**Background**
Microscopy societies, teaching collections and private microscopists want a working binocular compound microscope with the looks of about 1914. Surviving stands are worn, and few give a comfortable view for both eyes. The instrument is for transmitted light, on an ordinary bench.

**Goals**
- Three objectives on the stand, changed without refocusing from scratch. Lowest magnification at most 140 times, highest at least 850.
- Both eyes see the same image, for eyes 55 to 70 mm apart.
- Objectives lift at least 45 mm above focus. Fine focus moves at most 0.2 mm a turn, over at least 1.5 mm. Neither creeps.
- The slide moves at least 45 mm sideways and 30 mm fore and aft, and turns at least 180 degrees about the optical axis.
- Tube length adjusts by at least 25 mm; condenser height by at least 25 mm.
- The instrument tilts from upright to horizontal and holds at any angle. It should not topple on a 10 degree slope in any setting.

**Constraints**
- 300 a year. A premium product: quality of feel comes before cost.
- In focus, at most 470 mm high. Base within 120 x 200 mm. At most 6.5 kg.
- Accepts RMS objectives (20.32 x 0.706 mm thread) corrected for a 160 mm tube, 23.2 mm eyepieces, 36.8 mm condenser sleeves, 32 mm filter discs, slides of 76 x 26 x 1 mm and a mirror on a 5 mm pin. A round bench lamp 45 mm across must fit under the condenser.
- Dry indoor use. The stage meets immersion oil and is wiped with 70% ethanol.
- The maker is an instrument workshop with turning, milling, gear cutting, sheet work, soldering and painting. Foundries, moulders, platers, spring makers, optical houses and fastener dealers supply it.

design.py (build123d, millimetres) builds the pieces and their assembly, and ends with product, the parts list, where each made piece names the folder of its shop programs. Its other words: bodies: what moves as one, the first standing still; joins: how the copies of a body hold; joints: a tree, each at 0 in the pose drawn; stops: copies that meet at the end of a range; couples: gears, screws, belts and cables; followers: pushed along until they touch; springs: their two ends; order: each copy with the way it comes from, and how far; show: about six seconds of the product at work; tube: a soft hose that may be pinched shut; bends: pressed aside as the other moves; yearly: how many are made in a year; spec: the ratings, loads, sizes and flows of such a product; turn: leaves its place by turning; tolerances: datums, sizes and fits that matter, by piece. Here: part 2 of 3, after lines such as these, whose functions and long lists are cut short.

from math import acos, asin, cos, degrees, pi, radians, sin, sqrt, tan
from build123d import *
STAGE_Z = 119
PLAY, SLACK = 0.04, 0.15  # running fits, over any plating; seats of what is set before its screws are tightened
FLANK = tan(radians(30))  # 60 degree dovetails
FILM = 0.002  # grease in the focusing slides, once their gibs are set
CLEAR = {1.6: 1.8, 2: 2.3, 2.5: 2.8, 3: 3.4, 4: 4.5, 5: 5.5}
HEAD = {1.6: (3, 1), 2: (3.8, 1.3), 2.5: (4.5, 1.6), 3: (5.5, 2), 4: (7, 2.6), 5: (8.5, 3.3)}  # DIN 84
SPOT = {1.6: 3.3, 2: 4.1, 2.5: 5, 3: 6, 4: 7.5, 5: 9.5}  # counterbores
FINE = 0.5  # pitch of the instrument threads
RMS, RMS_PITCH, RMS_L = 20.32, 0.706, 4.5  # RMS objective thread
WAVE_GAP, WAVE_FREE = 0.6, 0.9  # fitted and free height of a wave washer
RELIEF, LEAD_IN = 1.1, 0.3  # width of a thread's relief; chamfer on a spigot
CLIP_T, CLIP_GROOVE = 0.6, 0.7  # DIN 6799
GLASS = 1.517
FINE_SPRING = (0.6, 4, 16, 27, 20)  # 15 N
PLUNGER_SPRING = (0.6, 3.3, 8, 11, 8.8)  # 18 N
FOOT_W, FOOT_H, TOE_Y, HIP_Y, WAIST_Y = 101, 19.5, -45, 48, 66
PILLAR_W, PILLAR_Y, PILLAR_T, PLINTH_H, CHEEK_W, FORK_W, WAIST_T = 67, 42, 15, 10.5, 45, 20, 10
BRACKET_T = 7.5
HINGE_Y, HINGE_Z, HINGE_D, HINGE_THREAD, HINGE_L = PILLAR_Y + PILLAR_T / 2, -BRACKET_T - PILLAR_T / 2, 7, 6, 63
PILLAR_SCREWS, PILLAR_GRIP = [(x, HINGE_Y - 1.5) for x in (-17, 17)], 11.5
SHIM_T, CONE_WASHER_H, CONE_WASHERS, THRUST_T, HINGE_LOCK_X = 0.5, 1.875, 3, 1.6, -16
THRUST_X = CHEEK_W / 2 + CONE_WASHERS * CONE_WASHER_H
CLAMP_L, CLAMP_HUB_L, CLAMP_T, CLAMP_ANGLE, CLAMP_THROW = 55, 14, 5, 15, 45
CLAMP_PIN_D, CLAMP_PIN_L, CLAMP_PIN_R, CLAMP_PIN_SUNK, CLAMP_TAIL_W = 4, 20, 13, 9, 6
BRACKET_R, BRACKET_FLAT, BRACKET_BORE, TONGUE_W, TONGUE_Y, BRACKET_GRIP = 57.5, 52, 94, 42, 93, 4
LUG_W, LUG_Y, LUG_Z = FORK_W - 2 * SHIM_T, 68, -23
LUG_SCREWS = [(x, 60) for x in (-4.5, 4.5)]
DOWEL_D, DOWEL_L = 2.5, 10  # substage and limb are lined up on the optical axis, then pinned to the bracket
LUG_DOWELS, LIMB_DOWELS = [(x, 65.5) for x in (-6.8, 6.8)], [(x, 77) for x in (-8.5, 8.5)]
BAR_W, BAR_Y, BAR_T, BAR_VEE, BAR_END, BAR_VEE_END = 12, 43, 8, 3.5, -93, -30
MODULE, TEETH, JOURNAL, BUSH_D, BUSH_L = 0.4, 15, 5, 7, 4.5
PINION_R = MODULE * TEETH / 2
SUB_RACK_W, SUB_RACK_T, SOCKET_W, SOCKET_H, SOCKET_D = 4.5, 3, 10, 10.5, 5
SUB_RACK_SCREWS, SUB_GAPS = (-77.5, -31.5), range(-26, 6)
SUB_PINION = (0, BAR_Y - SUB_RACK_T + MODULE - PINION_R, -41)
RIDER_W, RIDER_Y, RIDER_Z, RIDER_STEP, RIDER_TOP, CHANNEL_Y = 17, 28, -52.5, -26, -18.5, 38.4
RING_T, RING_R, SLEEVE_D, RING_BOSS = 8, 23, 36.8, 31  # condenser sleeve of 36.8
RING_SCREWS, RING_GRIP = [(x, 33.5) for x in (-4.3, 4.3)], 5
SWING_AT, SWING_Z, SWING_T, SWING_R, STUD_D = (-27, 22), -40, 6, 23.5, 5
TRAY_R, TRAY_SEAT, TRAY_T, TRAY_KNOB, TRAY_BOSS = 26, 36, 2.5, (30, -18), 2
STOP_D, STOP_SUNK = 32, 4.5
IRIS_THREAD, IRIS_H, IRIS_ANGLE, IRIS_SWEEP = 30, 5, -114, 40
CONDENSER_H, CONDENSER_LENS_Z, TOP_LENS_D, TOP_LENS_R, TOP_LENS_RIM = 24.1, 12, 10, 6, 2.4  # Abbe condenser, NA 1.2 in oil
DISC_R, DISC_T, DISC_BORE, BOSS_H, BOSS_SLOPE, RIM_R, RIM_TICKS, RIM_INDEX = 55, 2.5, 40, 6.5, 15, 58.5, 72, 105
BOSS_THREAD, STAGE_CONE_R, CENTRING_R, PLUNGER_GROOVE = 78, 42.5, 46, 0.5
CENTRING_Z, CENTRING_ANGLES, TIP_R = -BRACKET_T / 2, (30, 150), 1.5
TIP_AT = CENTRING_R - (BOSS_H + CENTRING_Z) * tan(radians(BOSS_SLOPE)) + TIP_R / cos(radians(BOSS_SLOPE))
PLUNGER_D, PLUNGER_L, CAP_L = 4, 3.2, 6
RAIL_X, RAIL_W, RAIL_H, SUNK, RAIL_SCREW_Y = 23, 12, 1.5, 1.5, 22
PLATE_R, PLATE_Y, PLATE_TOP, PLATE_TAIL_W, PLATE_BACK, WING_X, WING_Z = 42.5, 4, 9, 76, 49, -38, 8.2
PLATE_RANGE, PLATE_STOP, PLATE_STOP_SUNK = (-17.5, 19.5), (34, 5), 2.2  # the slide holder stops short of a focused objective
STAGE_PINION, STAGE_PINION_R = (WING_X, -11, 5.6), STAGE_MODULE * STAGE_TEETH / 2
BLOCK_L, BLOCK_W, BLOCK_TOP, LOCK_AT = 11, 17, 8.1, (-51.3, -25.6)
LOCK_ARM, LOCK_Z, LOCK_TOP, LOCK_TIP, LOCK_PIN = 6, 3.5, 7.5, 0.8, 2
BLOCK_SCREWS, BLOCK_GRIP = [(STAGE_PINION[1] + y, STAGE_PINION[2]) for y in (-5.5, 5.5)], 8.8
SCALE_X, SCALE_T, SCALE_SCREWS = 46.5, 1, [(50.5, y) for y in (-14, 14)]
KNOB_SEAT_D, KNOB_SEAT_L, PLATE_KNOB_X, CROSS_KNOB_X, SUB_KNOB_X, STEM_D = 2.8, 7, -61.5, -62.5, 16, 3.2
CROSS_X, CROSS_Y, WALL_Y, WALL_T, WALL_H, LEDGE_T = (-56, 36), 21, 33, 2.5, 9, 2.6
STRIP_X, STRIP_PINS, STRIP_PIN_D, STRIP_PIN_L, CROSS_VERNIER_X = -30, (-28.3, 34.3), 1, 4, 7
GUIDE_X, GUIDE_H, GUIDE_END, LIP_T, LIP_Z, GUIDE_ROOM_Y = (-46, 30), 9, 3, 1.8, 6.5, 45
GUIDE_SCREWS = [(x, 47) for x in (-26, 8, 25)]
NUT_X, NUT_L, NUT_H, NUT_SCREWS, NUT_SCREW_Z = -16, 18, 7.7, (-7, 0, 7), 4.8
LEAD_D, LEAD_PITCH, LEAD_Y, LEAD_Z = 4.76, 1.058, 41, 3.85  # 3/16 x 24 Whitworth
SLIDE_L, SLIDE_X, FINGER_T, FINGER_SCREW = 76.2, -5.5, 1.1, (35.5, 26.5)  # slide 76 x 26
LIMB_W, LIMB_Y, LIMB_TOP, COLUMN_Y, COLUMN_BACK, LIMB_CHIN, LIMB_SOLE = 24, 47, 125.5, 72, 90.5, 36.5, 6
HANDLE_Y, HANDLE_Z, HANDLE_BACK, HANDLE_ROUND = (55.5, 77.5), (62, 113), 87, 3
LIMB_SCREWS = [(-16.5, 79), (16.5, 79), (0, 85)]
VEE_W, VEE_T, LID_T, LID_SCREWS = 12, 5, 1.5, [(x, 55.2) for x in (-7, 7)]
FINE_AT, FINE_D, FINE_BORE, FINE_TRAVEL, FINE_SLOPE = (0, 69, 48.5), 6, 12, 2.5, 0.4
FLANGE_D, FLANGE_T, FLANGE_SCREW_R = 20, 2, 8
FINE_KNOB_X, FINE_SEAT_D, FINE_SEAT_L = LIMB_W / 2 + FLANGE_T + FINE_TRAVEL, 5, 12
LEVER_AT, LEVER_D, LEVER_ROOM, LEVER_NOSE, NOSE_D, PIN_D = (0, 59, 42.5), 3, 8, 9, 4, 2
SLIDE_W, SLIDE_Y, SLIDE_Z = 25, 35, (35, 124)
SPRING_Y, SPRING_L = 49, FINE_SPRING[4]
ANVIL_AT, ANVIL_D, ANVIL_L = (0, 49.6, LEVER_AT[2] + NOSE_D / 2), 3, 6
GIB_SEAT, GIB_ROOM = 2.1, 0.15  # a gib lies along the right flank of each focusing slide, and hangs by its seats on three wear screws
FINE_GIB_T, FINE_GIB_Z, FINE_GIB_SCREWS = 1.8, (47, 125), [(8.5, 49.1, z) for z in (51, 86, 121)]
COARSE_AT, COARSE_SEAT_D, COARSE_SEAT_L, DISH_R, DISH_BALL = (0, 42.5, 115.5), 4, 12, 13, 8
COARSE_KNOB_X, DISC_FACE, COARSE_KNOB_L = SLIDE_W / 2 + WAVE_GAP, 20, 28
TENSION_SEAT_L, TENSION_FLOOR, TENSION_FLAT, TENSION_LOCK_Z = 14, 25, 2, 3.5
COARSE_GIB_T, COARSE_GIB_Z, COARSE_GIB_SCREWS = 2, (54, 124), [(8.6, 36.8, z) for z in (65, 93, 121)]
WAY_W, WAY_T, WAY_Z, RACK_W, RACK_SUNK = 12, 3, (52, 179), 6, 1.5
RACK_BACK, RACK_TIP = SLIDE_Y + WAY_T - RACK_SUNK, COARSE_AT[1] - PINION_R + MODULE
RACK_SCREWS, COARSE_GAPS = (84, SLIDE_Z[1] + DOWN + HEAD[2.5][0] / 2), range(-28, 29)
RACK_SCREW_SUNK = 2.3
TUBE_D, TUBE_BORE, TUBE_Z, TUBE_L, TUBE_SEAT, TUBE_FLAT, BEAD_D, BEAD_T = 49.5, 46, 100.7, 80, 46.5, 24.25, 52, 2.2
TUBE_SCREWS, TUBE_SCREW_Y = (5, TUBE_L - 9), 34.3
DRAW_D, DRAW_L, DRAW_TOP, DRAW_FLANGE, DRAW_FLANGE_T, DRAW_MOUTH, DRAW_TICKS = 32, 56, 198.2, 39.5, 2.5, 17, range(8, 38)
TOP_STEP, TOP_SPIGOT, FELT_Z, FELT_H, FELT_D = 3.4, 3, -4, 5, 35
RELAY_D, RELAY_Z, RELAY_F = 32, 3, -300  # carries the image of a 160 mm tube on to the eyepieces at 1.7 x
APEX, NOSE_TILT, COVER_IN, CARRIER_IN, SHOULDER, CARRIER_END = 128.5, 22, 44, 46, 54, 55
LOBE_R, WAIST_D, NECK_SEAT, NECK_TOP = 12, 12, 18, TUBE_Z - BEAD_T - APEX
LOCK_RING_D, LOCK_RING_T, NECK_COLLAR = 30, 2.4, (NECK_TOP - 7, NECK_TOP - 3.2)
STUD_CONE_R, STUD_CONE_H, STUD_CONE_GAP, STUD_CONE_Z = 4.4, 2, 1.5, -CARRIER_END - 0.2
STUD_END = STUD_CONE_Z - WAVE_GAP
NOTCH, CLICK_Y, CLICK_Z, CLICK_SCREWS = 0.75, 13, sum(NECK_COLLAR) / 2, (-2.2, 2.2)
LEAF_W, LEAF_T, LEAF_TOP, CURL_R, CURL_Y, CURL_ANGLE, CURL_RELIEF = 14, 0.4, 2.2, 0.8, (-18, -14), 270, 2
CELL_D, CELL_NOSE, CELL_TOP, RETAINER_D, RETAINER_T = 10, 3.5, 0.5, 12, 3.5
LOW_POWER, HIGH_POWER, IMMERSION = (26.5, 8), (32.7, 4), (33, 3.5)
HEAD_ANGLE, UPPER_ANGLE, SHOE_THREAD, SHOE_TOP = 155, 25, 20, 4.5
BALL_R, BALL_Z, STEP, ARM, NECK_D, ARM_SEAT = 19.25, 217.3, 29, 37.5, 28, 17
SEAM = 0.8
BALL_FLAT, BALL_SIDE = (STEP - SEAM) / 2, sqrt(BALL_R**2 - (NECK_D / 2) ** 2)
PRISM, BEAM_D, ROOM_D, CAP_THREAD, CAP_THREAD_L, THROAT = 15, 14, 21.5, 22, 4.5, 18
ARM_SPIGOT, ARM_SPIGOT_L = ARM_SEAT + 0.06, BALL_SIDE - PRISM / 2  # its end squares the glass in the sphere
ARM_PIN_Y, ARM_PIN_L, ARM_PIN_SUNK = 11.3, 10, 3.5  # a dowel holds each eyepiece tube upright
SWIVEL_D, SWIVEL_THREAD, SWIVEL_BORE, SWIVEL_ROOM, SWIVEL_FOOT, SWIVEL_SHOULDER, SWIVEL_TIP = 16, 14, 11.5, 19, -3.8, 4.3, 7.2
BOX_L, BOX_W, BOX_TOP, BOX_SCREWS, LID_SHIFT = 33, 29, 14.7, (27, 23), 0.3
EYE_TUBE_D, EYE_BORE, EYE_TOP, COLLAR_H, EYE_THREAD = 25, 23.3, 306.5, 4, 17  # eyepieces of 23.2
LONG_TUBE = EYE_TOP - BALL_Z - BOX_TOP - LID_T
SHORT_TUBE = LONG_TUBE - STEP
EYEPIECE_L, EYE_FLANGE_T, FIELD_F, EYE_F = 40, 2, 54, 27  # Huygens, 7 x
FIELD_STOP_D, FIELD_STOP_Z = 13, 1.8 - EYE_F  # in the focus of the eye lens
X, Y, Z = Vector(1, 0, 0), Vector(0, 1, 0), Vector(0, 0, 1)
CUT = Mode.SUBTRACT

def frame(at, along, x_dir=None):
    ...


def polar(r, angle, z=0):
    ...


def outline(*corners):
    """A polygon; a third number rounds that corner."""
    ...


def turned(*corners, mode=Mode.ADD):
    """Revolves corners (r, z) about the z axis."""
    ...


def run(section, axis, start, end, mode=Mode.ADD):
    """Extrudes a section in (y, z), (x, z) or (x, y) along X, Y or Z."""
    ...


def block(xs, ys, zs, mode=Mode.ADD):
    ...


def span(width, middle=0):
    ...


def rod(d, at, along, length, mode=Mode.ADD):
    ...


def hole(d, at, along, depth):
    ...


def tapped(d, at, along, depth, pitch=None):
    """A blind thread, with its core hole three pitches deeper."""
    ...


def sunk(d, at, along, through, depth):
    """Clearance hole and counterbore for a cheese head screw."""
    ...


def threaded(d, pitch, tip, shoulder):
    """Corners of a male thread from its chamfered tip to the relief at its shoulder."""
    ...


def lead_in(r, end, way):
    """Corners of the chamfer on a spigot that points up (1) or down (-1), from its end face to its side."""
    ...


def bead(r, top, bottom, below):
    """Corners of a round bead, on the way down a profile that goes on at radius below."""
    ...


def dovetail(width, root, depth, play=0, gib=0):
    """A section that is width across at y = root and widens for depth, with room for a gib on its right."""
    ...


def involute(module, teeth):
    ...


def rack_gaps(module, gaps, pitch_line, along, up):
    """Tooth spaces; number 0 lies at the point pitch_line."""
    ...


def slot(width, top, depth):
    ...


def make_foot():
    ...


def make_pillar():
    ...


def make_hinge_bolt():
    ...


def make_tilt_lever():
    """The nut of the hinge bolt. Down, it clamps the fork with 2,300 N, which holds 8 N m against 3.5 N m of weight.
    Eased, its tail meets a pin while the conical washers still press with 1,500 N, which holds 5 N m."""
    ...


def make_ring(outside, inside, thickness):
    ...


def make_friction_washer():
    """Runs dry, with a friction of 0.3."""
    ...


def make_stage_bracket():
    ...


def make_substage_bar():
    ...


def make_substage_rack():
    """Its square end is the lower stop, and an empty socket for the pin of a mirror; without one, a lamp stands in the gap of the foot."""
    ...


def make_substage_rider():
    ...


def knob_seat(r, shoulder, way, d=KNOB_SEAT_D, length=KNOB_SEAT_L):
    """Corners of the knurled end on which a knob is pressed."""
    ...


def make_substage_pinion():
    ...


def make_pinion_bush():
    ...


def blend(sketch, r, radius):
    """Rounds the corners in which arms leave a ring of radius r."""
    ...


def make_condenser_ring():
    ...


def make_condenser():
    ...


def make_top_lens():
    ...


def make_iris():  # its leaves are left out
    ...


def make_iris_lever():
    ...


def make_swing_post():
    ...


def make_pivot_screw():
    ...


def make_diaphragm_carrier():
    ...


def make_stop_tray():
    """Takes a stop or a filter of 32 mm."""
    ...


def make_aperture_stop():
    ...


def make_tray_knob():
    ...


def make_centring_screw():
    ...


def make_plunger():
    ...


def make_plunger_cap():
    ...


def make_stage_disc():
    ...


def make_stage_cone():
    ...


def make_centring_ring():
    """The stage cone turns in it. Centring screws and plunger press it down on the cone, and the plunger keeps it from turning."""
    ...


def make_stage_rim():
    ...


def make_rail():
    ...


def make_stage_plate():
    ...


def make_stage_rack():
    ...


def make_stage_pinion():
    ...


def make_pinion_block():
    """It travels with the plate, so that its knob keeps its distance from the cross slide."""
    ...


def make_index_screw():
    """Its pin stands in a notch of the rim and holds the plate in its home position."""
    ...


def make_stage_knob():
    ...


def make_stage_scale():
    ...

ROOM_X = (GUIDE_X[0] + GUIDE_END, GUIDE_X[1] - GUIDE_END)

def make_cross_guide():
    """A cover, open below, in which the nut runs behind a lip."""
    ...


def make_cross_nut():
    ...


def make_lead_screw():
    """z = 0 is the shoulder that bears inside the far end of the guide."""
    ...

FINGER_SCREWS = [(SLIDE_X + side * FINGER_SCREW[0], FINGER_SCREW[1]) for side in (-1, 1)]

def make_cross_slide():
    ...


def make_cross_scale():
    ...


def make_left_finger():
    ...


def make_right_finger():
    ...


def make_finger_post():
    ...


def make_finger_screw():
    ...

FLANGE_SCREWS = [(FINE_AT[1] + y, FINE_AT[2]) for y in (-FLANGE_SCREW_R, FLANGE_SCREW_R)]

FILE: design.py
def make_limb():
    with BuildPart() as limb:
        with BuildSketch(Plane.YZ):
            add(outline((COLUMN_Y, 0), (TONGUE_Y, 0), (TONGUE_Y, LIMB_SOLE), (COLUMN_BACK, 11, 10), (COLUMN_BACK, 56, 10), (HANDLE_BACK, 66, 10), (HANDLE_BACK, LIMB_TOP - 4, 12),
                        (66, LIMB_TOP - 4, 8), (58, LIMB_TOP), (LIMB_Y, LIMB_TOP), (LIMB_Y, LIMB_CHIN), (COLUMN_Y, LIMB_CHIN, 3.2)))
            SlotCenterPoint((sum(HANDLE_Y) / 2, sum(HANDLE_Z) / 2), (sum(HANDLE_Y) / 2, HANDLE_Z[1] - (HANDLE_Y[1] - HANDLE_Y[0]) / 2),
                            HANDLE_Y[1] - HANDLE_Y[0], mode=CUT)
        extrude(amount=LIMB_W / 2, both=True)
        fillet([e for face in limb.faces().filter_by(Axis.X) for e in face.inner_wires()[0].edges()], HANDLE_ROUND)
        block(span(TONGUE_W), (COLUMN_Y, TONGUE_Y), (0, LIMB_SOLE))
        run(dovetail(VEE_W, LIMB_Y, VEE_T + PLAY, FILM, FINE_GIB_T + GIB_ROOM), Z, LIMB_CHIN, LIMB_TOP, CUT)
        for _, y, z in FINE_GIB_SCREWS:
            hole(2, (0, y, z), X, LIMB_W)
        hole(FINE_BORE, Vector(FINE_AT) - X * LIMB_W / 2, X, LIMB_W)
        hole(LEVER_ROOM, (0, LIMB_Y, LEVER_AT[2]), Y, 27)
        hole(PIN_D - 0.02, Vector(LEVER_AT) - X * LIMB_W / 2, X, LIMB_W)
        for y, z in FLANGE_SCREWS:
            for side in (-1, 1):
                tapped(1.6, (side * LIMB_W / 2, y, z), X * -side, 3.7)
        for x, y in LID_SCREWS:
            tapped(2, (x, y, LIMB_TOP), -Z, 4.3)
        for x, y in LIMB_SCREWS:
            tapped(4, (x, y, 0), Z, 7.5)
        for at in LIMB_DOWELS:
            hole(DOWEL_D, (*at, 0), Z, DOWEL_L / 2 + 1)
    return limb.part


def make_gib(width, root, depth, thickness, ends, screws):
    face = [(width / 2 + FILM + y * FLANK, root + y) for y in (0.1, depth - 0.1)]
    with BuildPart() as gib:
        run(outline(*face[::-1], *[(x + thickness, y) for x, y in face]), Z, *ends)
        for at in screws:
            hole(GIB_SEAT, at, X, 3)
    return gib.part


def make_fine_gib():
    return make_gib(VEE_W, LIMB_Y, VEE_T, FINE_GIB_T, FINE_GIB_Z, FINE_GIB_SCREWS)


def make_coarse_gib():
    return make_gib(WAY_W, SLIDE_Y, WAY_T, COARSE_GIB_T, COARSE_GIB_Z, COARSE_GIB_SCREWS)


def make_limb_lid():
    with BuildPart() as lid:
        block(span(LIMB_W), (LIMB_Y - 1, 58), (0, LID_T))
        for at in LID_SCREWS:
            hole(CLEAR[2], (*at, 0), Z, LID_T)
    return lid.part


def make_fine_slide():
    bottom, top = SLIDE_Z
    with BuildPart() as slide:
        run(outline((SLIDE_Y, top), (SLIDE_Y, bottom + 18), (LIMB_Y - 1.6, bottom), (LIMB_Y - FILM, bottom), (LIMB_Y - FILM, top)), X, *span(SLIDE_W))
        run(dovetail(VEE_W - 2 * FILM * FLANK, LIMB_Y - FILM, VEE_T + FILM), Z, LEVER_AT[2] + NOSE_D / 2, top)
        run(dovetail(WAY_W, SLIDE_Y, WAY_T + FILM, FILM, COARSE_GIB_T + GIB_ROOM), Z, bottom, top, CUT)
        for _, y, z in COARSE_GIB_SCREWS:
            hole(2, (0, y, z), X, SLIDE_W)
        block(span(RACK_W + 1.4), (SLIDE_Y, RACK_TIP + 0.2), (bottom, top), CUT)
        hole(BUSH_D, Vector(COARSE_AT) - X * SLIDE_W / 2, X, SLIDE_W)
        hole(4.2, (0, SPRING_Y, top), -Z, SPRING_L - (LIMB_TOP - top))
        hole(ANVIL_D + 0.05, ANVIL_AT, Z, ANVIL_L)
    return slide.part


CONE_R = FINE_AT[2] - LEVER_AT[2] - LEVER_D / 2 * sqrt(1 + FINE_SLOPE**2)  # where the lever crosses it
CONE = [(CONE_R + FINE_SLOPE * z, z) for z in (-3, 3.4)]


def make_fine_screw():
    r, end = (FINE_D - PLAY) / 2, FINE_KNOB_X + FINE_SEAT_L
    with BuildPart() as screw:
        turned(*knob_seat(r, -FINE_KNOB_X, -1, FINE_SEAT_D, FINE_SEAT_L), (r, CONE[0][1]), *CONE, (CONE[1][0], 4),
               *threaded(FINE_D, FINE, FINE_KNOB_X, 4)[:1:-1], *knob_seat(FINE_D / 2, FINE_KNOB_X, 1, FINE_SEAT_D, FINE_SEAT_L))
        for side in (-1, 1):
            tapped(3, (0, 0, side * end), Z * -side, 5)
    return screw.part


def make_fine_lever():
    with BuildPart() as lever:
        rod(LEVER_D, (0, 0, -LEVER_NOSE), Z, LEVER_NOSE + 12.5)
        Sphere(LEVER_ROOM / 2 - 0.1)
        with Locations((0, 0, -LEVER_NOSE)):
            Sphere(NOSE_D / 2)
        hole(PIN_D + 0.1, (-5, 0, 0), X, 10)  # the load always lies on one side of the pin
    return lever.part


def make_fine_flange():
    """Plain on the left; on the right its bore is the nut of the fine screw."""
    seat = (FINE_BORE - PLAY) / 2
    with BuildPart() as flange:
        turned((FINE_D / 2, -5), *lead_in(seat, -5, -1), (seat, 0), (FLANGE_D / 2, 0), (FLANGE_D / 2, FLANGE_T, 0.8), (FINE_D / 2, FLANGE_T))
        for x in (-FLANGE_SCREW_R, FLANGE_SCREW_R):
            hole(CLEAR[1.6], (x, 0, 0), Z, FLANGE_T)
    return flange.part


FINE_KNOB_FLOOR = 14.3


def make_fine_knob():
    with BuildPart() as knob:
        turned((0, 0), (4, 0), (4, 4.5), (7.75, 4.5), (8.25, 5), (8.25, 16), (7.75, 16.5), (0, 16.5))
        hole(FINE_SEAT_D, (0, 0, 0), Z, FINE_KNOB_FLOOR - 1.3)
        sunk(3, (0, 0, 16.5), -Z, 5, 16.5 - FINE_KNOB_FLOOR)
    return knob.part


# Coarse focus and body tube

def make_coarse_pinion():
    r, end = (JOURNAL - PLAY) / 2, COARSE_KNOB_X + TENSION_SEAT_L
    with BuildPart() as pinion:
        turned(*knob_seat(r, -COARSE_KNOB_X, -1, COARSE_SEAT_D, COARSE_SEAT_L), *lead_in(r, end, 1)[::-1], (0, end))
        run(involute(MODULE, TEETH), Z, *span(RACK_W + 1))
        block((TENSION_FLAT, JOURNAL), span(JOURNAL), span(4.5, COARSE_KNOB_X + TENSION_LOCK_Z), CUT)
        tapped(3, (0, 0, end), -Z, 6)
    return pinion.part


def coarse_wheel(hub):
    end = COARSE_KNOB_L
    turned((0, 0), (hub, 0), (hub, 12.5), (8, 14.5), (18.5, 14.5, 0.8), (18.5, DISC_FACE, 0.8), (8.5, DISC_FACE), (6, DISC_FACE + 1.2), (6, 22),
           (8.1, 22), (8.5, 22.4), (8.5, end - 0.4), (8.1, end), (0, end))
    for z in (16.1, 17.9):  # the rim is three knurled beads
        turned((18, z), (19, z), (19, z + 0.5), (18, z + 0.5), mode=CUT)
    with Locations((0, 0, DISC_FACE + DISH_BALL / 2 - 1.2)):
        Torus(DISH_R, DISH_BALL / 2, mode=CUT)


def make_coarse_knob():
    with BuildPart() as knob:
        coarse_wheel(4.2)
        hole(COARSE_SEAT_D, (0, 0, 0), Z, COARSE_SEAT_L + 1.5)
        for x in (-2, 2):
            hole(1.2, (x, 0, COARSE_KNOB_L), -Z, 1)
    return knob.part


def make_tension_knob():
    """The right coarse knob. Its end screw draws it against the wave washers and sets the drag; a set screw locks it on the flat."""
    with BuildPart() as knob:
        coarse_wheel(5.5)
        hole(JOURNAL, (0, 0, 0), Z, TENSION_SEAT_L + 2)
        sunk(3, (0, 0, COARSE_KNOB_L), -Z, COARSE_KNOB_L, COARSE_KNOB_L - TENSION_FLOOR)
        hole(3, (0, 0, TENSION_LOCK_Z), X, 6)
    return knob.part


def make_tube_slide():
    with BuildPart() as slide:
        block(span(WAY_W), (TUBE_FLAT, SLIDE_Y), WAY_Z)
        run(dovetail(WAY_W, SLIDE_Y, WAY_T), Z, *WAY_Z)
        block(span(RACK_W + SLACK), (RACK_BACK, LIMB_Y), WAY_Z, CUT)
        block(span(WAY_W), (0, BEAD_D / 2 + 0.3), (TUBE_Z - BEAD_T - 1, TUBE_Z + 0.5), CUT)  # clears the bottom ring
        for z in TUBE_SCREWS:
            sunk(3, (0, LIMB_Y, TUBE_Z + z), -Y, LIMB_Y, LIMB_Y - TUBE_SCREW_Y)
        for d, z in zip((2, 2.5), RACK_SCREWS):
            tapped(d, (0, RACK_BACK, z), -Y, 5.3)
    return slide.part


COARSE_PITCH_LINE = Vector(COARSE_AT) - Y * PINION_R


def make_coarse_rack():
    """The head of its upper screw stands proud and is the lower stop of the tube. Below, the teeth run off the pinion, and the tube lifts out."""
    with BuildPart() as rack:
        block(span(RACK_W), (RACK_BACK, RACK_TIP), (COARSE_AT[2] + COARSE_GAPS[0] * pi * MODULE, RACK_SCREWS[1] + 3.5))
        rack_gaps(MODULE, COARSE_GAPS, COARSE_PITCH_LINE, Z, Y)
        sunk(2, (0, RACK_TIP, RACK_SCREWS[0]), -Y, 4, RACK_SCREW_SUNK)
        hole(CLEAR[2.5], (0, RACK_TIP, RACK_SCREWS[1]), -Y, 4)
    return rack.part


def make_body_tube():
    with BuildPart() as tube:
        rod(TUBE_D, (0, 0, 0), Z, TUBE_L)
        hole(TUBE_BORE, (0, 0, 0), Z, TUBE_L)
        hole(TUBE_SEAT, (0, 0, 0), Z, 10)
        hole(TUBE_SEAT, (0, 0, TUBE_L), -Z, 15)
        block(span(TUBE_D), (TUBE_FLAT, TUBE_D), (0, TUBE_L), CUT)
        for z in TUBE_SCREWS:
            hole(CLEAR[3], (0, TUBE_FLAT, z), -Y, 3)
    return tube.part


def make_bottom_ring():
    seat = (TUBE_SEAT - PLAY) / 2
    with BuildPart() as ring:
        turned((RMS / 2, RELAY_Z), (RELAY_D / 2, RELAY_Z), (RELAY_D / 2, 9), *lead_in(seat, 9, 1), (seat, 0), *bead(BEAD_D / 2, 0, -BEAD_T, RMS / 2))
        hole(3, (0, seat, TUBE_SCREWS[0]), -Y, 8)
    return ring.part


def make_top_ring():
    seat, bore = (TUBE_SEAT - PLAY) / 2, DRAW_D / 2 + PLAY
    with BuildPart() as ring:
        turned((bore, TOP_STEP), (20, TOP_STEP), (20.8, BEAD_T), *bead(BEAD_D / 2, BEAD_T, 0, seat), *lead_in(seat, -14, -1)[::-1], (bore, -14))
        with BuildSketch(Plane.XY.offset(-TOP_SPIGOT)):  # lightened down to the sleeve and a lug for the tube screw
            Circle(TUBE_D / 2)
            with BuildSketch(mode=CUT) as sleeve:
                Circle(18.5)
                Rectangle(9, TUBE_D, align=(Align.CENTER, Align.MIN))
                blend(sleeve, 18.5, 4.2)
        extrude(amount=-14, mode=CUT)
        hole(FELT_D, (0, 0, FELT_Z), Z, FELT_H)
        hole(3, (0, seat, TUBE_SCREWS[1] - TUBE_L), -Y, 8)
    return ring.part


DRAW_TICK = (0.4, 0.25)  # width and depth


def make_drawtube():
    r = DRAW_D / 2
    with BuildPart() as tube:
        turned((DRAW_MOUTH / 2, 0), *bead(DRAW_FLANGE / 2, 0, -DRAW_FLANGE_T, 15), (15, -6.8), (r, -6.8), (r, -DRAW_L + 0.5), (r - 0.3, -DRAW_L),
               (15, -DRAW_L), (15, -8), (DRAW_MOUTH / 2, -8))
        with Locations(*[(0, -r, -z) for z in DRAW_TICKS]):
            Box(10, 2 * DRAW_TICK[1], DRAW_TICK[0], mode=CUT)
    return tube.part


# Nosepiece: z is the axis of its stud, the origin is the apex

PORT_ANGLES = (0, 120, 240)
PORTS = [Rot(0, 0, a) * Rot(NOSE_TILT, 0, 0) for a in PORT_ANGLES]
LOBE_CUTS = [(LOBE_R + WAIST_D / 2, 113), (LOBE_R + WAIST_D / 2 + 9, 100)]  # radius about a port, half angle


def ray(place, distance):
    """A point at that distance from the apex, and the way outward."""
    return (place * Pos(0, 0, -distance)).position, (place * Pos(0, 0, -1)).position


def make_nose_neck():
    """It is screwed in until the turret faces forward; the lock ring then holds it so."""
    tip, (low, high) = NECK_TOP + RMS_L, NECK_COLLAR
    with BuildPart() as neck:
        turned((8, tip), *threaded(RMS, RMS_PITCH, tip, high), (13.5, high), (13.5, low), (10.3, low - 1.3, 1), (10.3, low - 3, 1),
               (11.5, low - 4.5), (11.5, -COVER_IN), (8, -COVER_IN))
        Sphere(COVER_IN, mode=Mode.INTERSECT)
        turned((8, -40), (NECK_SEAT / 2 - 0.05, -40), (NECK_SEAT / 2 - 0.05, -44.7), (8, -44.7))
        block(span(RMS), (CLICK_Y, RMS), (-COVER_IN, tip), CUT)
        for x in CLICK_SCREWS:
            hole(1.6, (x, 0, CLICK_Z), Y, CLICK_Y)
    return neck.part


def make_lock_ring():
    with BuildPart() as ring:
        add(make_ring(LOCK_RING_D, RMS, LOCK_RING_T))
        block(span(27), span(LOCK_RING_D + 1), (0, LOCK_RING_T), Mode.INTERSECT)  # spanner flats
    return ring.part


def make_click_blank(tab=0):
    """The flat leaf, hanging along -y from its screws; tab is the length that is curled."""
    (left, right), (low, high), relief = span(LEAF_W), CURL_Y, CURL_Y[1] + CURL_RELIEF
    with BuildPart() as leaf:
        run(outline((left, low, 1), (tab, low), (tab, high), (-1, high, 0.9), (-1, relief, 0.9), (right, relief, 1), (right, LEAF_TOP, 1), (left, LEAF_TOP, 1)), Z, 0, LEAF_T)
        for x in CLICK_SCREWS:
            hole(CLEAR[1.6], (x, 0, 0), Z, LEAF_T)
    return leaf.part


def make_click_spring():
    """Unbent, its curl stands 0.7 deeper than the notch in a lobe allows, and so presses with about 7 N. It is shifted under its screws to centre the objectives."""
    with BuildPart() as spring:
        add(make_click_blank())
        with BuildSketch(Plane.YZ), Locations((CURL_Y[0], 0)):
            Rectangle(CURL_Y[1] - CURL_Y[0], LEAF_T, align=Align.MIN)
        revolve(axis=Axis((0, 0, LEAF_T + CURL_R), -Y), revolution_arc=CURL_ANGLE)
    return spring.part


def stud_cone(*heights):
    return [(STUD_CONE_R - h * FLANK, STUD_CONE_Z + h) for h in heights]


def make_stud_cone():
    """The wave washer drives it into the carrier, and it closes on the stud, so that the turret has no play."""
    r = (STUD_D - PLAY) / 2
    with BuildPart() as cone:
        turned((r, STUD_CONE_Z), *stud_cone(0, STUD_CONE_H), (r, STUD_CONE_Z + STUD_CONE_H))
        block(span(STUD_CONE_GAP), (-STUD_D, 0), (STUD_END, 0), CUT)
    return cone.part


def make_nose_stud():
    r, end = (STUD_D - PLAY) / 2, STUD_END
    with BuildPart() as stud:
        turned((0, end), *lead_in(r, end, -1), (r, -COVER_IN), (0, -COVER_IN))
    return stud.part


def make_nose_cover():
    with BuildPart() as cover:
        with BuildSketch():
            with PolarLocations(15.5, 3, start_angle=90):
                Circle(LOBE_R - 0.2)
            Circle(16)
            with PolarLocations(19.3, 3, start_angle=30):
                Circle(WAIST_D / 2 + 0.1, mode=CUT)
        extrude(amount=STUD_END)
        Sphere(CARRIER_IN - 0.02, mode=Mode.INTERSECT)
        add(make_nose_stud())
        Sphere(COVER_IN, mode=CUT)
        tapped(3, (0, 0, STUD_END), Z, 6)
        hole(NECK_SEAT, *ray(PORTS[0], 40), 7)
    return cover.part


def make_nose_blank():
    with BuildPart() as blank:
        turned((0, -CARRIER_END), (33, -CARRIER_END), (33, -34), (0, -34))
        Sphere(CARRIER_IN, mode=CUT)
        hole(STUD_D, (0, 0, -CARRIER_END), Z, 12)
        turned((0, STUD_CONE_Z), *stud_cone(0, 2 * STUD_CONE_H), (0, STUD_CONE_Z + 2 * STUD_CONE_H), mode=CUT)
    return blank.part


def make_nose_carrier():
    with BuildPart() as carrier:
        add(make_nose_blank())
        for port in PORTS:
            hole(100, *ray(port, SHOULDER), 30)
            hole(RMS, *ray(port, 40), 15)
            for radius, half in LOBE_CUTS:
                with BuildSketch(Plane(port * Pos(0, 0, -SHOULDER))):
                    SlotArc(Edge.make_circle(radius, start_angle=90 - half, end_angle=90 + half), WAIST_D)
                extrude(amount=25, mode=CUT)
            with BuildSketch(Plane(port * Pos(0, LOBE_R, -SHOULDER))):  # notch for the click spring, as wide as its curl needs
                RegularPolygon(NOTCH, 4)
            extrude(amount=12, mode=CUT)
    return carrier.part


def make_objective(size, *barrel):
    """The bore takes a centred lens set, which a threaded ring holds on its seat."""
    length, front = size
    with BuildPart() as objective:
        turned((0, RMS_L), *threaded(RMS, RMS_PITCH, RMS_L, 0), *bead(12, 0, -1.8, 11.1), (11.1, -2.3), *bead(12.4, -2.3, -4.5, 10.5), *barrel, (0, -length))
        tapped(RETAINER_D, (0, 0, RMS_L), -Z, RMS_L + 0.5, FINE)
        hole(CELL_D, (0, 0, 0), -Z, length - CELL_NOSE)
        hole(front, (0, 0, 0), -Z, length)
    return objective.part


def make_lens_retainer():
    with BuildPart() as ring:
        add(make_ring(RETAINER_D, 8.5, RETAINER_T))
        slot(1.5, RETAINER_T, 0.8)
    return ring.part


def make_low_power():
    return make_objective(LOW_POWER, (8.3, -6.5), (7.4, -19), *bead(8.2, -19, -20.4, 7.3), (7.3, -23), (4.8, -LOW_POWER[0]))


def make_high_power():
    return make_objective(HIGH_POWER, (7.8, -8), (7, -20), *bead(7.8, -20, -21.3, 6.7), (6.7, -24), *bead(7.4, -24, -25.2, 6.4),
                          (6.4, -28.6), *bead(7.1, -28.6, -29.8, 6), (6, -31), (2.8, -HIGH_POWER[0]))


def make_immersion():
    return make_objective(IMMERSION, (7.8, -7), (7.8, -16), *bead(10, -16, -18.5, 8), (8, -20), (7.5, -20), (7.5, -28.5), (6.9, -28.5), (6.9, -31), (2.6, -IMMERSION[0]))


# Prism head: x runs along the arm, the origin is the centre of its sphere

def make_head_shoe():
    """z = 0 is the top of the drawtube; the lower sphere screws through the shoe and clamps the flange in its claws."""
    with BuildPart() as shoe:
        with BuildSketch(Plane.XY.offset(0.1)) as plan:
            Circle(20)
            Rectangle(50, 16)
            blend(plan, 20, 3.2)
        extrude(amount=2.7)
        rod(25, (0, 0, 2.8), Z, SHOE_TOP - 2.8)
        for side in (-1, 1):
            claw = [(24, 0.1), (24, -5.7), (15.3, -5.7), (15.3, -DRAW_FLANGE_T), (20.3, -DRAW_FLANGE_T), (20.3, 0.1)]
            run(outline(*[(side * u, v) for u, v in claw]), Y, *span(16))
        hole(SHOE_THREAD, (0, 0, 0), Z, 5)
    return shoe.part


def sphere_body():
    Sphere(BALL_R)
    block((-BALL_R, BALL_SIDE), span(40), span(2 * BALL_FLAT), Mode.INTERSECT)


def sphere_holes():
    hole(ROOM_D, (0, 0, -PRISM / 2), Z, 30)
    hole(CAP_THREAD, (0, 0, BALL_FLAT), -Z, CAP_THREAD_L)
    hole(ARM_SEAT, (BALL_SIDE, 0, 0), -X, ARM_SPIGOT_L + SLACK)
    hole(PIN_D + 0.02, (BALL_SIDE, ARM_PIN_Y, 0), -X, ARM_PIN_L - ARM_PIN_SUNK + 0.8)
    hole(2.5, (-BALL_R, 0, 0), X, 10)  # the glass is set through here while its cement cures; a screw then closes it
    hole(SPOT[2.5], (-BALL_R, 0, 0), X, 1.5)


def make_lower_sphere():
    end, pilot = DRAW_TOP - BALL_Z, (DRAW_MOUTH - PLAY) / 2
    with BuildPart() as sphere:
        sphere_body()
        turned((0, end - 1.8), *lead_in(pilot, end - 1.8, -1), (pilot, end), *threaded(SHOE_THREAD, FINE, end, -BALL_FLAT), (0, -BALL_FLAT))
        sphere_holes()
        hole(BEAM_D, (0, 0, 0), -Z, 30)
    return sphere.part


def make_upper_sphere():
    with BuildPart() as sphere:
        sphere_body()
        sphere_holes()
        hole(SWIVEL_THREAD, (0, 0, 0), -Z, BALL_FLAT)
        hole(SWIVEL_ROOM, (0, 0, -BALL_FLAT), Z, SWIVEL_SHOULDER - SEAM)
    return sphere.part


def make_swivel_bush():
    """Screwed into the lower sphere, whose top is z = 0. The upper sphere turns on its greased flange, which keeps the eyepieces parallel."""
    neck, top = SWIVEL_ROOM / 2 - 0.2, SWIVEL_SHOULDER - 0.2
    with BuildPart() as bush:
        turned((SWIVEL_D / 2, SWIVEL_FOOT), *threaded(CAP_THREAD, FINE, SWIVEL_FOOT, 0), (13, 0), (13, SEAM), (neck, SEAM), (neck, top), (SWIVEL_D / 2, top))
    return bush.part


def make_swivel_pin():
    """A hollow shoulder screw in the upper sphere. The wave washer on its head draws that sphere down on the bush all round."""
    r, head = SWIVEL_D / 2 - 0.015, SWIVEL_FOOT - WAVE_GAP
    with BuildPart() as pin:
        turned((SWIVEL_BORE / 2, SWIVEL_TIP), *threaded(SWIVEL_THREAD, FINE, SWIVEL_TIP, SWIVEL_SHOULDER), (r, SWIVEL_SHOULDER), (r, head),
               (10.4, head), (10.4, head - 1), (SWIVEL_BORE / 2, head - 1))
        slot(1.2, SWIVEL_TIP, 0.8)
    return pin.part


def make_sphere_cap():
    with BuildPart() as cap:
        turned((0, -3), *threaded(CAP_THREAD, FINE, -3, 0), (12.5, 0), (12.5, 1.2, 0.5), (0, 1.2))
    return cap.part


def make_prism_box():
    start, end = span(BOX_L, ARM)
    with BuildPart() as box:
        with BuildSketch(Plane.YZ.offset(start)):
            Circle(BOX_W / 2)
            Rectangle(BOX_W, BOX_TOP, align=(Align.CENTER, Align.MIN))
        extrude(amount=BOX_L)
        rod(NECK_D, (start, 0, 0), -X, start - BALL_SIDE)
        rod(ARM_SPIGOT, (BALL_SIDE, 0, 0), -X, ARM_SPIGOT_L)
        chamfer(box.edges().sort_by(Axis.X)[0], LEAD_IN)
        hole(BEAM_D, (0, 0, 0), X, ARM)
        hole(PIN_D - 0.02, (BALL_SIDE, ARM_PIN_Y, 0), X, ARM_PIN_SUNK + 0.8)
        with BuildSketch(Plane.XY.offset(BOX_TOP)), Locations((ARM - PRISM / 2, 0)):  # the prism is cemented to the flat wall
            RectangleRounded(17.5, 22, 3.2, align=(Align.MIN, Align.CENTER))
        extrude(amount=-BOX_TOP - PRISM / 2, mode=CUT)
        for at in GridLocations(*BOX_SCREWS, 2, 2).local_locations:
            tapped(2, at.position + Vector(ARM, 0, BOX_TOP), -Z, 4.3)
    return box.part


def make_box_lid():
    """It is shifted with its eyepiece under its screws until both images coincide."""
    with BuildPart() as lid:
        with BuildSketch():
            RectangleRounded(BOX_L + 2.5, BOX_W + 2, 1)
            Circle(ROOM_D / 2, mode=CUT)
            with GridLocations(*BOX_SCREWS, 2, 2):
                Circle(1 + LID_SHIFT, mode=CUT)
        extrude(amount=LID_T)
    return lid.part


def make_eye_tube(length):
    seat, r, bore = ROOM_D / 2 - 0.05, EYE_TUBE_D / 2, EYE_BORE / 2
    with BuildPart() as tube:
        turned((THROAT / 2, 0.1 - LID_T), (seat, 0.1 - LID_T), (seat, 0), (14, 0), (14, 1.2), (r, 2.5), *lead_in(r, length, 1)[::-1],
               (bore, length), (bore, 3), (THROAT / 2, 3))
    return tube.part


def make_long_tube():
    return make_eye_tube(LONG_TUBE)


def make_short_tube():
    return make_eye_tube(SHORT_TUBE)


def make_eye_collar():
    with BuildPart() as collar:
        turned((EYE_TUBE_D / 2 + 0.03, 0), (14.6, 0), (14.6, -COLLAR_H, 0.4), (EYE_TUBE_D / 2 + 0.03, -COLLAR_H))
        block(span(0.4), (-15, -14.2), (-COLLAR_H, 0), CUT)  # index line
    return collar.part


def make_eyepiece():
    r = 23.2 / 2
    with BuildPart() as barrel:
        turned((EYE_THREAD / 2, EYE_FLANGE_T), *bead(15.6, EYE_FLANGE_T, 0, r), (r, 0.5 - EYEPIECE_L), (r - 0.3, -EYEPIECE_L), (10, -EYEPIECE_L),
               (10, 4.5 - EYEPIECE_L), (9.4, 4.5 - EYEPIECE_L), (9.4, FIELD_STOP_Z - 0.5), *[(FIELD_STOP_D / 2, z) for z in span(1, FIELD_STOP_Z)], (8, FIELD_STOP_Z + 0.5),
               (8, -3), (EYE_THREAD / 2, -3))
    return barrel.part


def make_eye_cap():
    with BuildPart() as cap:
        turned((6, -4), *threaded(EYE_THREAD, FINE, -4, 0), (10, 0), (10, 3.5, 0.5), (4, 3.5), (4, 2), (6, 2))
    return cap.part


# Bought parts

def make_screw(d, length, dome=False):
    across, high = HEAD[d]
    with BuildPart() as screw:
        turned((0, -length), (d / 2, -length), (d / 2, 0), (across / 2, 0), (across / 2, high + 0.4 * dome, high if dome else 0.15), (0, high + 0.4 * dome))
        slot(0.25 * d, high + 0.4 * dome, high / 2)
    return screw.part


def make_lens(d, edge, up, down):
    """Its rim lies from z = 0 to edge; up and down are the heights of its curved faces."""
    clear = d / 2 - 0.7
    with BuildPart() as lens:
        rod(d - 0.06, (0, 0, 0), Z, edge)
        for z, sag in ((edge, up), (0, -down)):
            if sag:
                radius = (clear**2 + sag**2) / (2 * abs(sag))
                with BuildSketch(Plane.XZ):
                    with BuildLine():
                        Polyline((0, z + sag), (0, z), (clear, z))
                        RadiusArc((0, z + sag), (clear, z), radius if sag > 0 else -radius)
                    make_face()
                revolve(axis=Axis.Z, mode=CUT if 0 < z + sag < edge else Mode.ADD)
    return lens.part


def make_lens_set(length, front):  # its groups and spacers are drawn as one body
    r, nose, seat = CELL_D / 2 - 0.005, front / 2 - 0.1, CELL_NOSE - length
    with BuildPart() as cell:
        turned((0, -length), (nose, -length), (nose, seat), (r - 0.3, seat), (r, seat + 1), (r, CELL_TOP), (0, CELL_TOP))
    return cell.part


def sag_for(d, focal):
    """Height of the curved face of a lens whose other face is flat."""
    return (d / 2 - 0.7) ** 2 / (2 * (GLASS - 1) * focal)


def make_prism():
    """Turns light between -z and +x."""
    with BuildPart() as prism:
        run(outline((-PRISM / 2, -PRISM / 2), (PRISM / 2, -PRISM / 2), (PRISM / 2, PRISM / 2)), Y, *span(PRISM))
    return prism.part


def make_wave_washer(outside, inside):
    """At its free height, about the gap that it works in."""
    return Pos(0, 0, (WAVE_GAP - WAVE_FREE) / 2) * make_ring(outside, inside, WAVE_FREE)  # without its waves


def make_clip(groove, outside):
    with BuildPart() as clip:
        add(make_ring(outside, groove, CLIP_T))
        block((0, outside), span(0.8 * groove), (0, CLIP_T), CUT)
    return clip.part

def make_cone_washer():
    return make_ring(14, 6.4, CONE_WASHER_H)  # DIN 6796 M6, a quarter pressed, without its dish


def make_spring(wire, outside, coils, free, fitted):
    return make_ring(outside, outside - 2 * wire, fitted)  # the room that its coils take


def make_grub_screw(d, length):
    with BuildPart() as screw:
        turned((0, 0), (d / 2, 0), (d / 2, 0.3 - length), (d / 2 - 0.3, -length), (0, -length))
        run(outline(*[tuple(polar(0.3 * d, a))[:2] for a in range(0, 360, 60)]), Z, -2, 0, CUT)
    return screw.part


STAND = Pos(0, 0, STAGE_Z)
PLATE = STAND * Pos(0, 0, PLATE_TOP)
SUBSTAGE = STAND * Pos(0, 0, RIDER_TOP)
NOSE = STAND * Pos(0, 0, APEX) * Rot(-NOSE_TILT, 0, 0)
DRAW = STAND * Pos(0, 0, DRAW_TOP)
LOWER = STAND * Pos(0, 0, BALL_Z) * Rot(0, 0, HEAD_ANGLE)
UPPER = STAND * Pos(0, 0, BALL_Z + STEP) * Rot(0, 0, UPPER_ANGLE)
LIDS = [arm_place * Pos(ARM, 0, BOX_TOP) for arm_place in (LOWER, UPPER)]
EYES = [STAND * Pos(polar(ARM, angle, EYE_TOP)) for angle in (HEAD_ANGLE, UPPER_ANGLE)]
OBJECTIVES = [NOSE * port * Pos(0, 0, -SHOULDER) for port in PORTS]
SWIVEL = LOWER * Pos(0, 0, BALL_FLAT)
HINGE = Vector(0, HINGE_Y, HINGE_Z)
FLIP = Rot(180, 0, 0)


def on(at, along=Z, x_dir=None):
    """A place on the stand, with the piece's z axis along that way."""
    return STAND * frame(at, along, x_dir)


CLAMP = on(HINGE + X * (THRUST_X + THRUST_T), X, -Z) * Rot(0, 0, CLAMP_ANGLE)


if __name__ == "__main__":
    m16x3, m16x5, m16x12, m2x4, m2x5, m2x8, m2x12 = (make_screw(*s) for s in ((1.6, 3), (1.6, 5), (1.6, 12), (2, 4), (2, 5), (2, 8), (2, 12)))
    m3x6, m3x10, m3x16, m4x10, m5x20 = (make_screw(*s) for s in ((3, 6), (3, 10), (3, 16), (4, 10), (5, 20)))
    lid_screw, prism_screw = make_screw(2, 5, dome=True), make_screw(2.5, 10, dome=True)
    wave5, stiff5, small_clip, large_clip = make_wave_washer(10, 5.3), make_ring(10, 5.3, 0.5), make_clip(2.3, 6), make_clip(3.2, 7)
    bush, stage_knob, pivot_screw, centring_screw = make_pinion_bush(), make_stage_knob(), make_pivot_screw(), make_centring_screw()
    washer, rail, flange, fine_knob, dowel = make_friction_washer(), make_rail(), make_fine_flange(), make_fine_knob(), Solid.make_cylinder(DOWEL_D / 2, DOWEL_L)
    box, lid, collar, eyepiece, eye_cap, prism = make_prism_box(), make_box_lid(), make_eye_collar(), make_eyepiece(), make_eye_cap(), make_prism()
    retainer, eye_lens, field_lens = make_lens_retainer(), make_lens(12, 1.2, 0, sag_for(12, EYE_F)), make_lens(20, 1.5, 0, sag_for(20, FIELD_F))
    sub, coarse, fine, stage_pinion, lead = Vector(SUB_PINION), Vector(COARSE_AT), Vector(FINE_AT), Vector(STAGE_PINION), Vector(0, LEAD_Y, PLATE_TOP + LEAD_Z)
    sides = (-1, 1)
    assembly = Compound(children=[
        Location((0, 0, 0)) * make_foot(),  # Foot-1
        Location((0, 0, FOOT_H)) * make_pillar(),  # Pillar-1
        *[Pos(x, y, FOOT_H - PILLAR_GRIP) * FLIP * m5x20 for x, y in PILLAR_SCREWS],  # Pillar screw
        on(HINGE - X * CHEEK_W / 2, -X) * make_hinge_bolt(),  # Hinge bolt-1
        *[on(HINGE + X * s * LUG_W / 2, X * s) * washer for s in sides],  # Friction washer
        *[on(HINGE + X * (CHEEK_W / 2 + k * CONE_WASHER_H), X) * make_cone_washer() for k in range(CONE_WASHERS)],  # Hinge spring washer
        on(HINGE + X * THRUST_X, X) * make_ring(12, 6.4, THRUST_T),  # Hinge thrust washer-1
        on(HINGE + (CHEEK_W / 2 - CLAMP_PIN_SUNK, 0, -CLAMP_PIN_R), X) * Solid.make_cylinder(CLAMP_PIN_D / 2, CLAMP_PIN_L),  # Clamp stop pin-1
        CLAMP * make_tilt_lever(),  # Tilt lever-1
        on(HINGE + (HINGE_LOCK_X, (HINGE_D - PLAY) / 2 + 3, 0), Y) * make_grub_screw(3, 3),  # Hinge lock screw-1
        STAND * make_stage_bracket(),  # Stage bracket-1
        STAND * make_substage_bar(),  # Substage bar-1
        *[on((x, y, BRACKET_GRIP - BRACKET_T)) * m4x10 for x, y in LUG_SCREWS],  # Lug screw
        *[on((*at, -BRACKET_T - DOWEL_L / 2)) * dowel for at in LUG_DOWELS],  # Lug dowel
        STAND * make_substage_rack(),  # Substage rack-1
        *[on((0, BAR_Y - SUB_RACK_T, z), -Y) * m2x8 for z in SUB_RACK_SCREWS],  # Substage rack screw
        STAND * make_substage_rider(),  # Substage rider-1
        on(sub, X, Y) * make_substage_pinion(),  # Substage pinion-1
        *[on(sub + X * s * RIDER_W / 2, X * -s) * bush for s in sides],  # Substage bush
        on(sub - X * (RIDER_W / 2 + WAVE_GAP), X) * wave5,  # Substage wave washer-1
        *[on(sub + X * s * (RIDER_W / 2 + WAVE_GAP * (s < 0)), X * s, Z) * large_clip for s in sides],  # Substage clip
        on(sub + X * SUB_KNOB_X, X) * stage_knob,  # Substage knob-1
        SUBSTAGE * make_condenser_ring(),  # Condenser ring-1
        *[SUBSTAGE * Pos(x, y, RING_GRIP) * m3x10 for x, y in RING_SCREWS],  # Ring screw
        SUBSTAGE * make_condenser(),  # Condenser-1
        SUBSTAGE * frame(((SLEEVE_D - PLAY) / 2 + TIP_R, 0, RING_T / 2), X) * centring_screw,  # Condenser lock screw-1
        SUBSTAGE * Pos(0, 0, CONDENSER_LENS_Z) * make_lens(28, 2, 1, 7),  # Condenser lens-1
        SUBSTAGE * Pos(0, 0, CONDENSER_H - TOP_LENS_RIM) * make_top_lens(),  # Condenser top lens-1
        SUBSTAGE * Pos(0, 0, -1.5) * Rot(0, 0, IRIS_ANGLE) * make_iris(),  # Iris-1
        SUBSTAGE * Pos(0, 0, -1.5) * Rot(0, 0, IRIS_ANGLE) * make_iris_lever(),  # Iris lever-1
        SUBSTAGE * Pos(*SWING_AT) * make_swing_post(),  # Swing post-1
        on((0, 0, SWING_Z)) * make_diaphragm_carrier(),  # Diaphragm carrier-1
        on((*SWING_AT, SWING_Z - WAVE_GAP)) * stiff5,  # Swing wave washer-1
        on((*SWING_AT, SWING_Z - WAVE_GAP), -Z) * pivot_screw,  # Pivot screw, thread lock-1
        on((0, 0, SWING_Z + SWING_T)) * make_stop_tray(),  # Stop tray-1
        on((0, 0, SWING_Z + SWING_T + TRAY_T - STOP_SUNK)) * make_aperture_stop(),  # Aperture stop-1
        on((*TRAY_KNOB, SWING_Z + SWING_T + TRAY_T)) * make_tray_knob(),  # Tray knob-1
        *[on(polar(TIP_AT, a, CENTRING_Z), polar(1, a)) * centring_screw for a in CENTRING_ANGLES],  # Centring screw
        on((0, PLUNGER_GROOVE - TIP_AT, CENTRING_Z), -Y) * make_plunger(),  # Plunger-1
        on((0, -TIP_AT - PLUNGER_L, CENTRING_Z), -Y) * make_spring(*PLUNGER_SPRING),  # Plunger spring-1
        on((0, -BRACKET_R, CENTRING_Z), -Y, X + Z) * make_plunger_cap(),  # Plunger cap-1
        STAND * make_centring_ring(),  # Centring ring-1
        STAND * make_stage_cone(),  # Stage cone-1
        STAND * make_stage_disc(),  # Stage disc-1
        STAND * make_stage_rim(),  # Stage rim-1
        *[STAND * Rot(0, 0, a) * Pos(RAIL_X, 0, DISC_T - SUNK) * rail for a in (0, 180)],  # Rail
        *[on((s * RAIL_X, e * RAIL_SCREW_Y, DISC_T)) * m2x5 for s in sides for e in sides],  # Rail screw
        on((0, 0, DISC_T)) * make_stage_scale(),  # Stage scale-1
        *[on((*at, DISC_T + SCALE_T)) * m16x3 for at in SCALE_SCREWS],  # Scale screw
        STAND * make_pinion_block(),  # Pinion block-1
        *[on((WING_X - BLOCK_GRIP, *at), -X) * m16x12 for at in BLOCK_SCREWS],  # Block screw
        on((*LOCK_AT, LOCK_TOP)) * make_index_screw(),  # Index screw-1
        on(stage_pinion, -X, -Z) * make_stage_pinion(),  # Stage pinion-1
        on(stage_pinion - X * (BLOCK_L + WAVE_GAP), X) * make_wave_washer(5.6, 3.6),  # Stage wave washer-1
        on(stage_pinion - X * (BLOCK_L + WAVE_GAP), -X, -Z) * small_clip,  # Stage clip-1
        on((PLATE_KNOB_X, *STAGE_PINION[1:]), -X) * stage_knob,  # Plate knob-1
        STAND * make_stage_plate(),  # Stage plate-1
        STAND * make_stage_rack(),  # Stage rack-1
        on((*PLATE_STOP, PLATE_STOP_SUNK - BOSS_H), -Z) * make_screw(2.5, 8),  # Plate stop screw-1
        PLATE * make_cross_guide(),  # Cross guide-1
        *[PLATE * Pos(*at, GUIDE_H) * m2x12 for at in GUIDE_SCREWS],  # Guide screw
        on(lead + X * ROOM_X[1], -X) * make_lead_screw(),  # Lead screw-1
        on(lead + X * GUIDE_X[1], X) * make_wave_washer(5.6, 3.1),  # Lead screw wave washer-1
        on(lead + X * (GUIDE_X[1] + WAVE_GAP), X, -Z) * small_clip,  # Lead screw clip-1
        on(lead + X * CROSS_KNOB_X, -X) * stage_knob,  # Cross knob-1
        PLATE * Pos(NUT_X, 0) * make_cross_nut(),  # Cross nut-1
        PLATE * make_cross_slide(),  # Cross slide-1
        PLATE * Pos(0, 0, WALL_H) * make_cross_scale(),  # Cross scale-1
        *[PLATE * Pos(x, WALL_Y - WALL_T / 2, WALL_H + SCALE_T) * FLIP * Solid.make_cylinder(STRIP_PIN_D / 2, STRIP_PIN_L) for x in STRIP_PINS],  # Cross scale pin
        *[PLATE * frame((NUT_X + x, WALL_Y - WALL_T + HEAD[2][1], NUT_SCREW_Z), -Y) * m2x4 for x in NUT_SCREWS],  # Nut screw
        PLATE * Pos(SLIDE_X, 0) * make_left_finger(),  # Left finger-1
        PLATE * Pos(SLIDE_X, 0) * make_right_finger(),  # Right finger-1
        PLATE * Pos(*FINGER_SCREWS[0], LEDGE_T + FINGER_T) * make_finger_post(),  # Finger post-1
        PLATE * Pos(*FINGER_SCREWS[1], LEDGE_T + FINGER_T) * make_finger_screw(),  # Finger screw-1
        STAND * make_limb(),  # Limb-1
        *[on((x, y, -BRACKET_GRIP), -Z) * m4x10 for x, y in LIMB_SCREWS],  # Limb screw
        *[on((*at, -DOWEL_L / 2)) * dowel for at in LIMB_DOWELS],  # Limb dowel
        on(fine, X) * make_fine_screw(),  # Fine screw-1
        on(fine - X * LIMB_W / 2, -X, Y) * flange,  # Fine bearing-1
        on(fine + X * LIMB_W / 2, X, Y) * flange,  # Fine nut-1
        *[on((s * (LIMB_W / 2 + FLANGE_T), y, z), X * s) * m16x5 for s in sides for y, z in FLANGE_SCREWS],  # Flange screw
        *[on(fine + X * s * FINE_KNOB_X, X * s) * fine_knob for s in sides],  # Fine knob
        *[on(fine + X * s * (FINE_KNOB_X + FINE_KNOB_FLOOR), X * s, Z) * m3x6 for s in sides],  # Fine knob screw
        on(LEVER_AT, Y, X) * make_fine_lever(),  # Fine lever-1
        on(Vector(LEVER_AT) - X * LIMB_W / 2, X) * Solid.make_cylinder(PIN_D / 2, LIMB_W),  # Lever pin-1
        STAND * make_fine_slide(),  # Fine slide-1
        STAND * make_fine_gib(),  # Fine gib-1
        *[on(Vector(at) + X * 3, X) * make_grub_screw(2, 3) for at in FINE_GIB_SCREWS],  # Fine gib screw
        STAND * make_coarse_gib(),  # Coarse gib-1
        *[on(Vector(at) + X * 4, X) * make_grub_screw(2, 4) for at in COARSE_GIB_SCREWS],  # Coarse gib screw
        on(ANVIL_AT) * Solid.make_cylinder(ANVIL_D / 2, ANVIL_L),  # Anvil-1
        on((0, SPRING_Y, LIMB_TOP - SPRING_L)) * make_spring(*FINE_SPRING),  # Fine spring-1
        on((0, 0, LIMB_TOP)) * make_limb_lid(),  # Limb lid-1
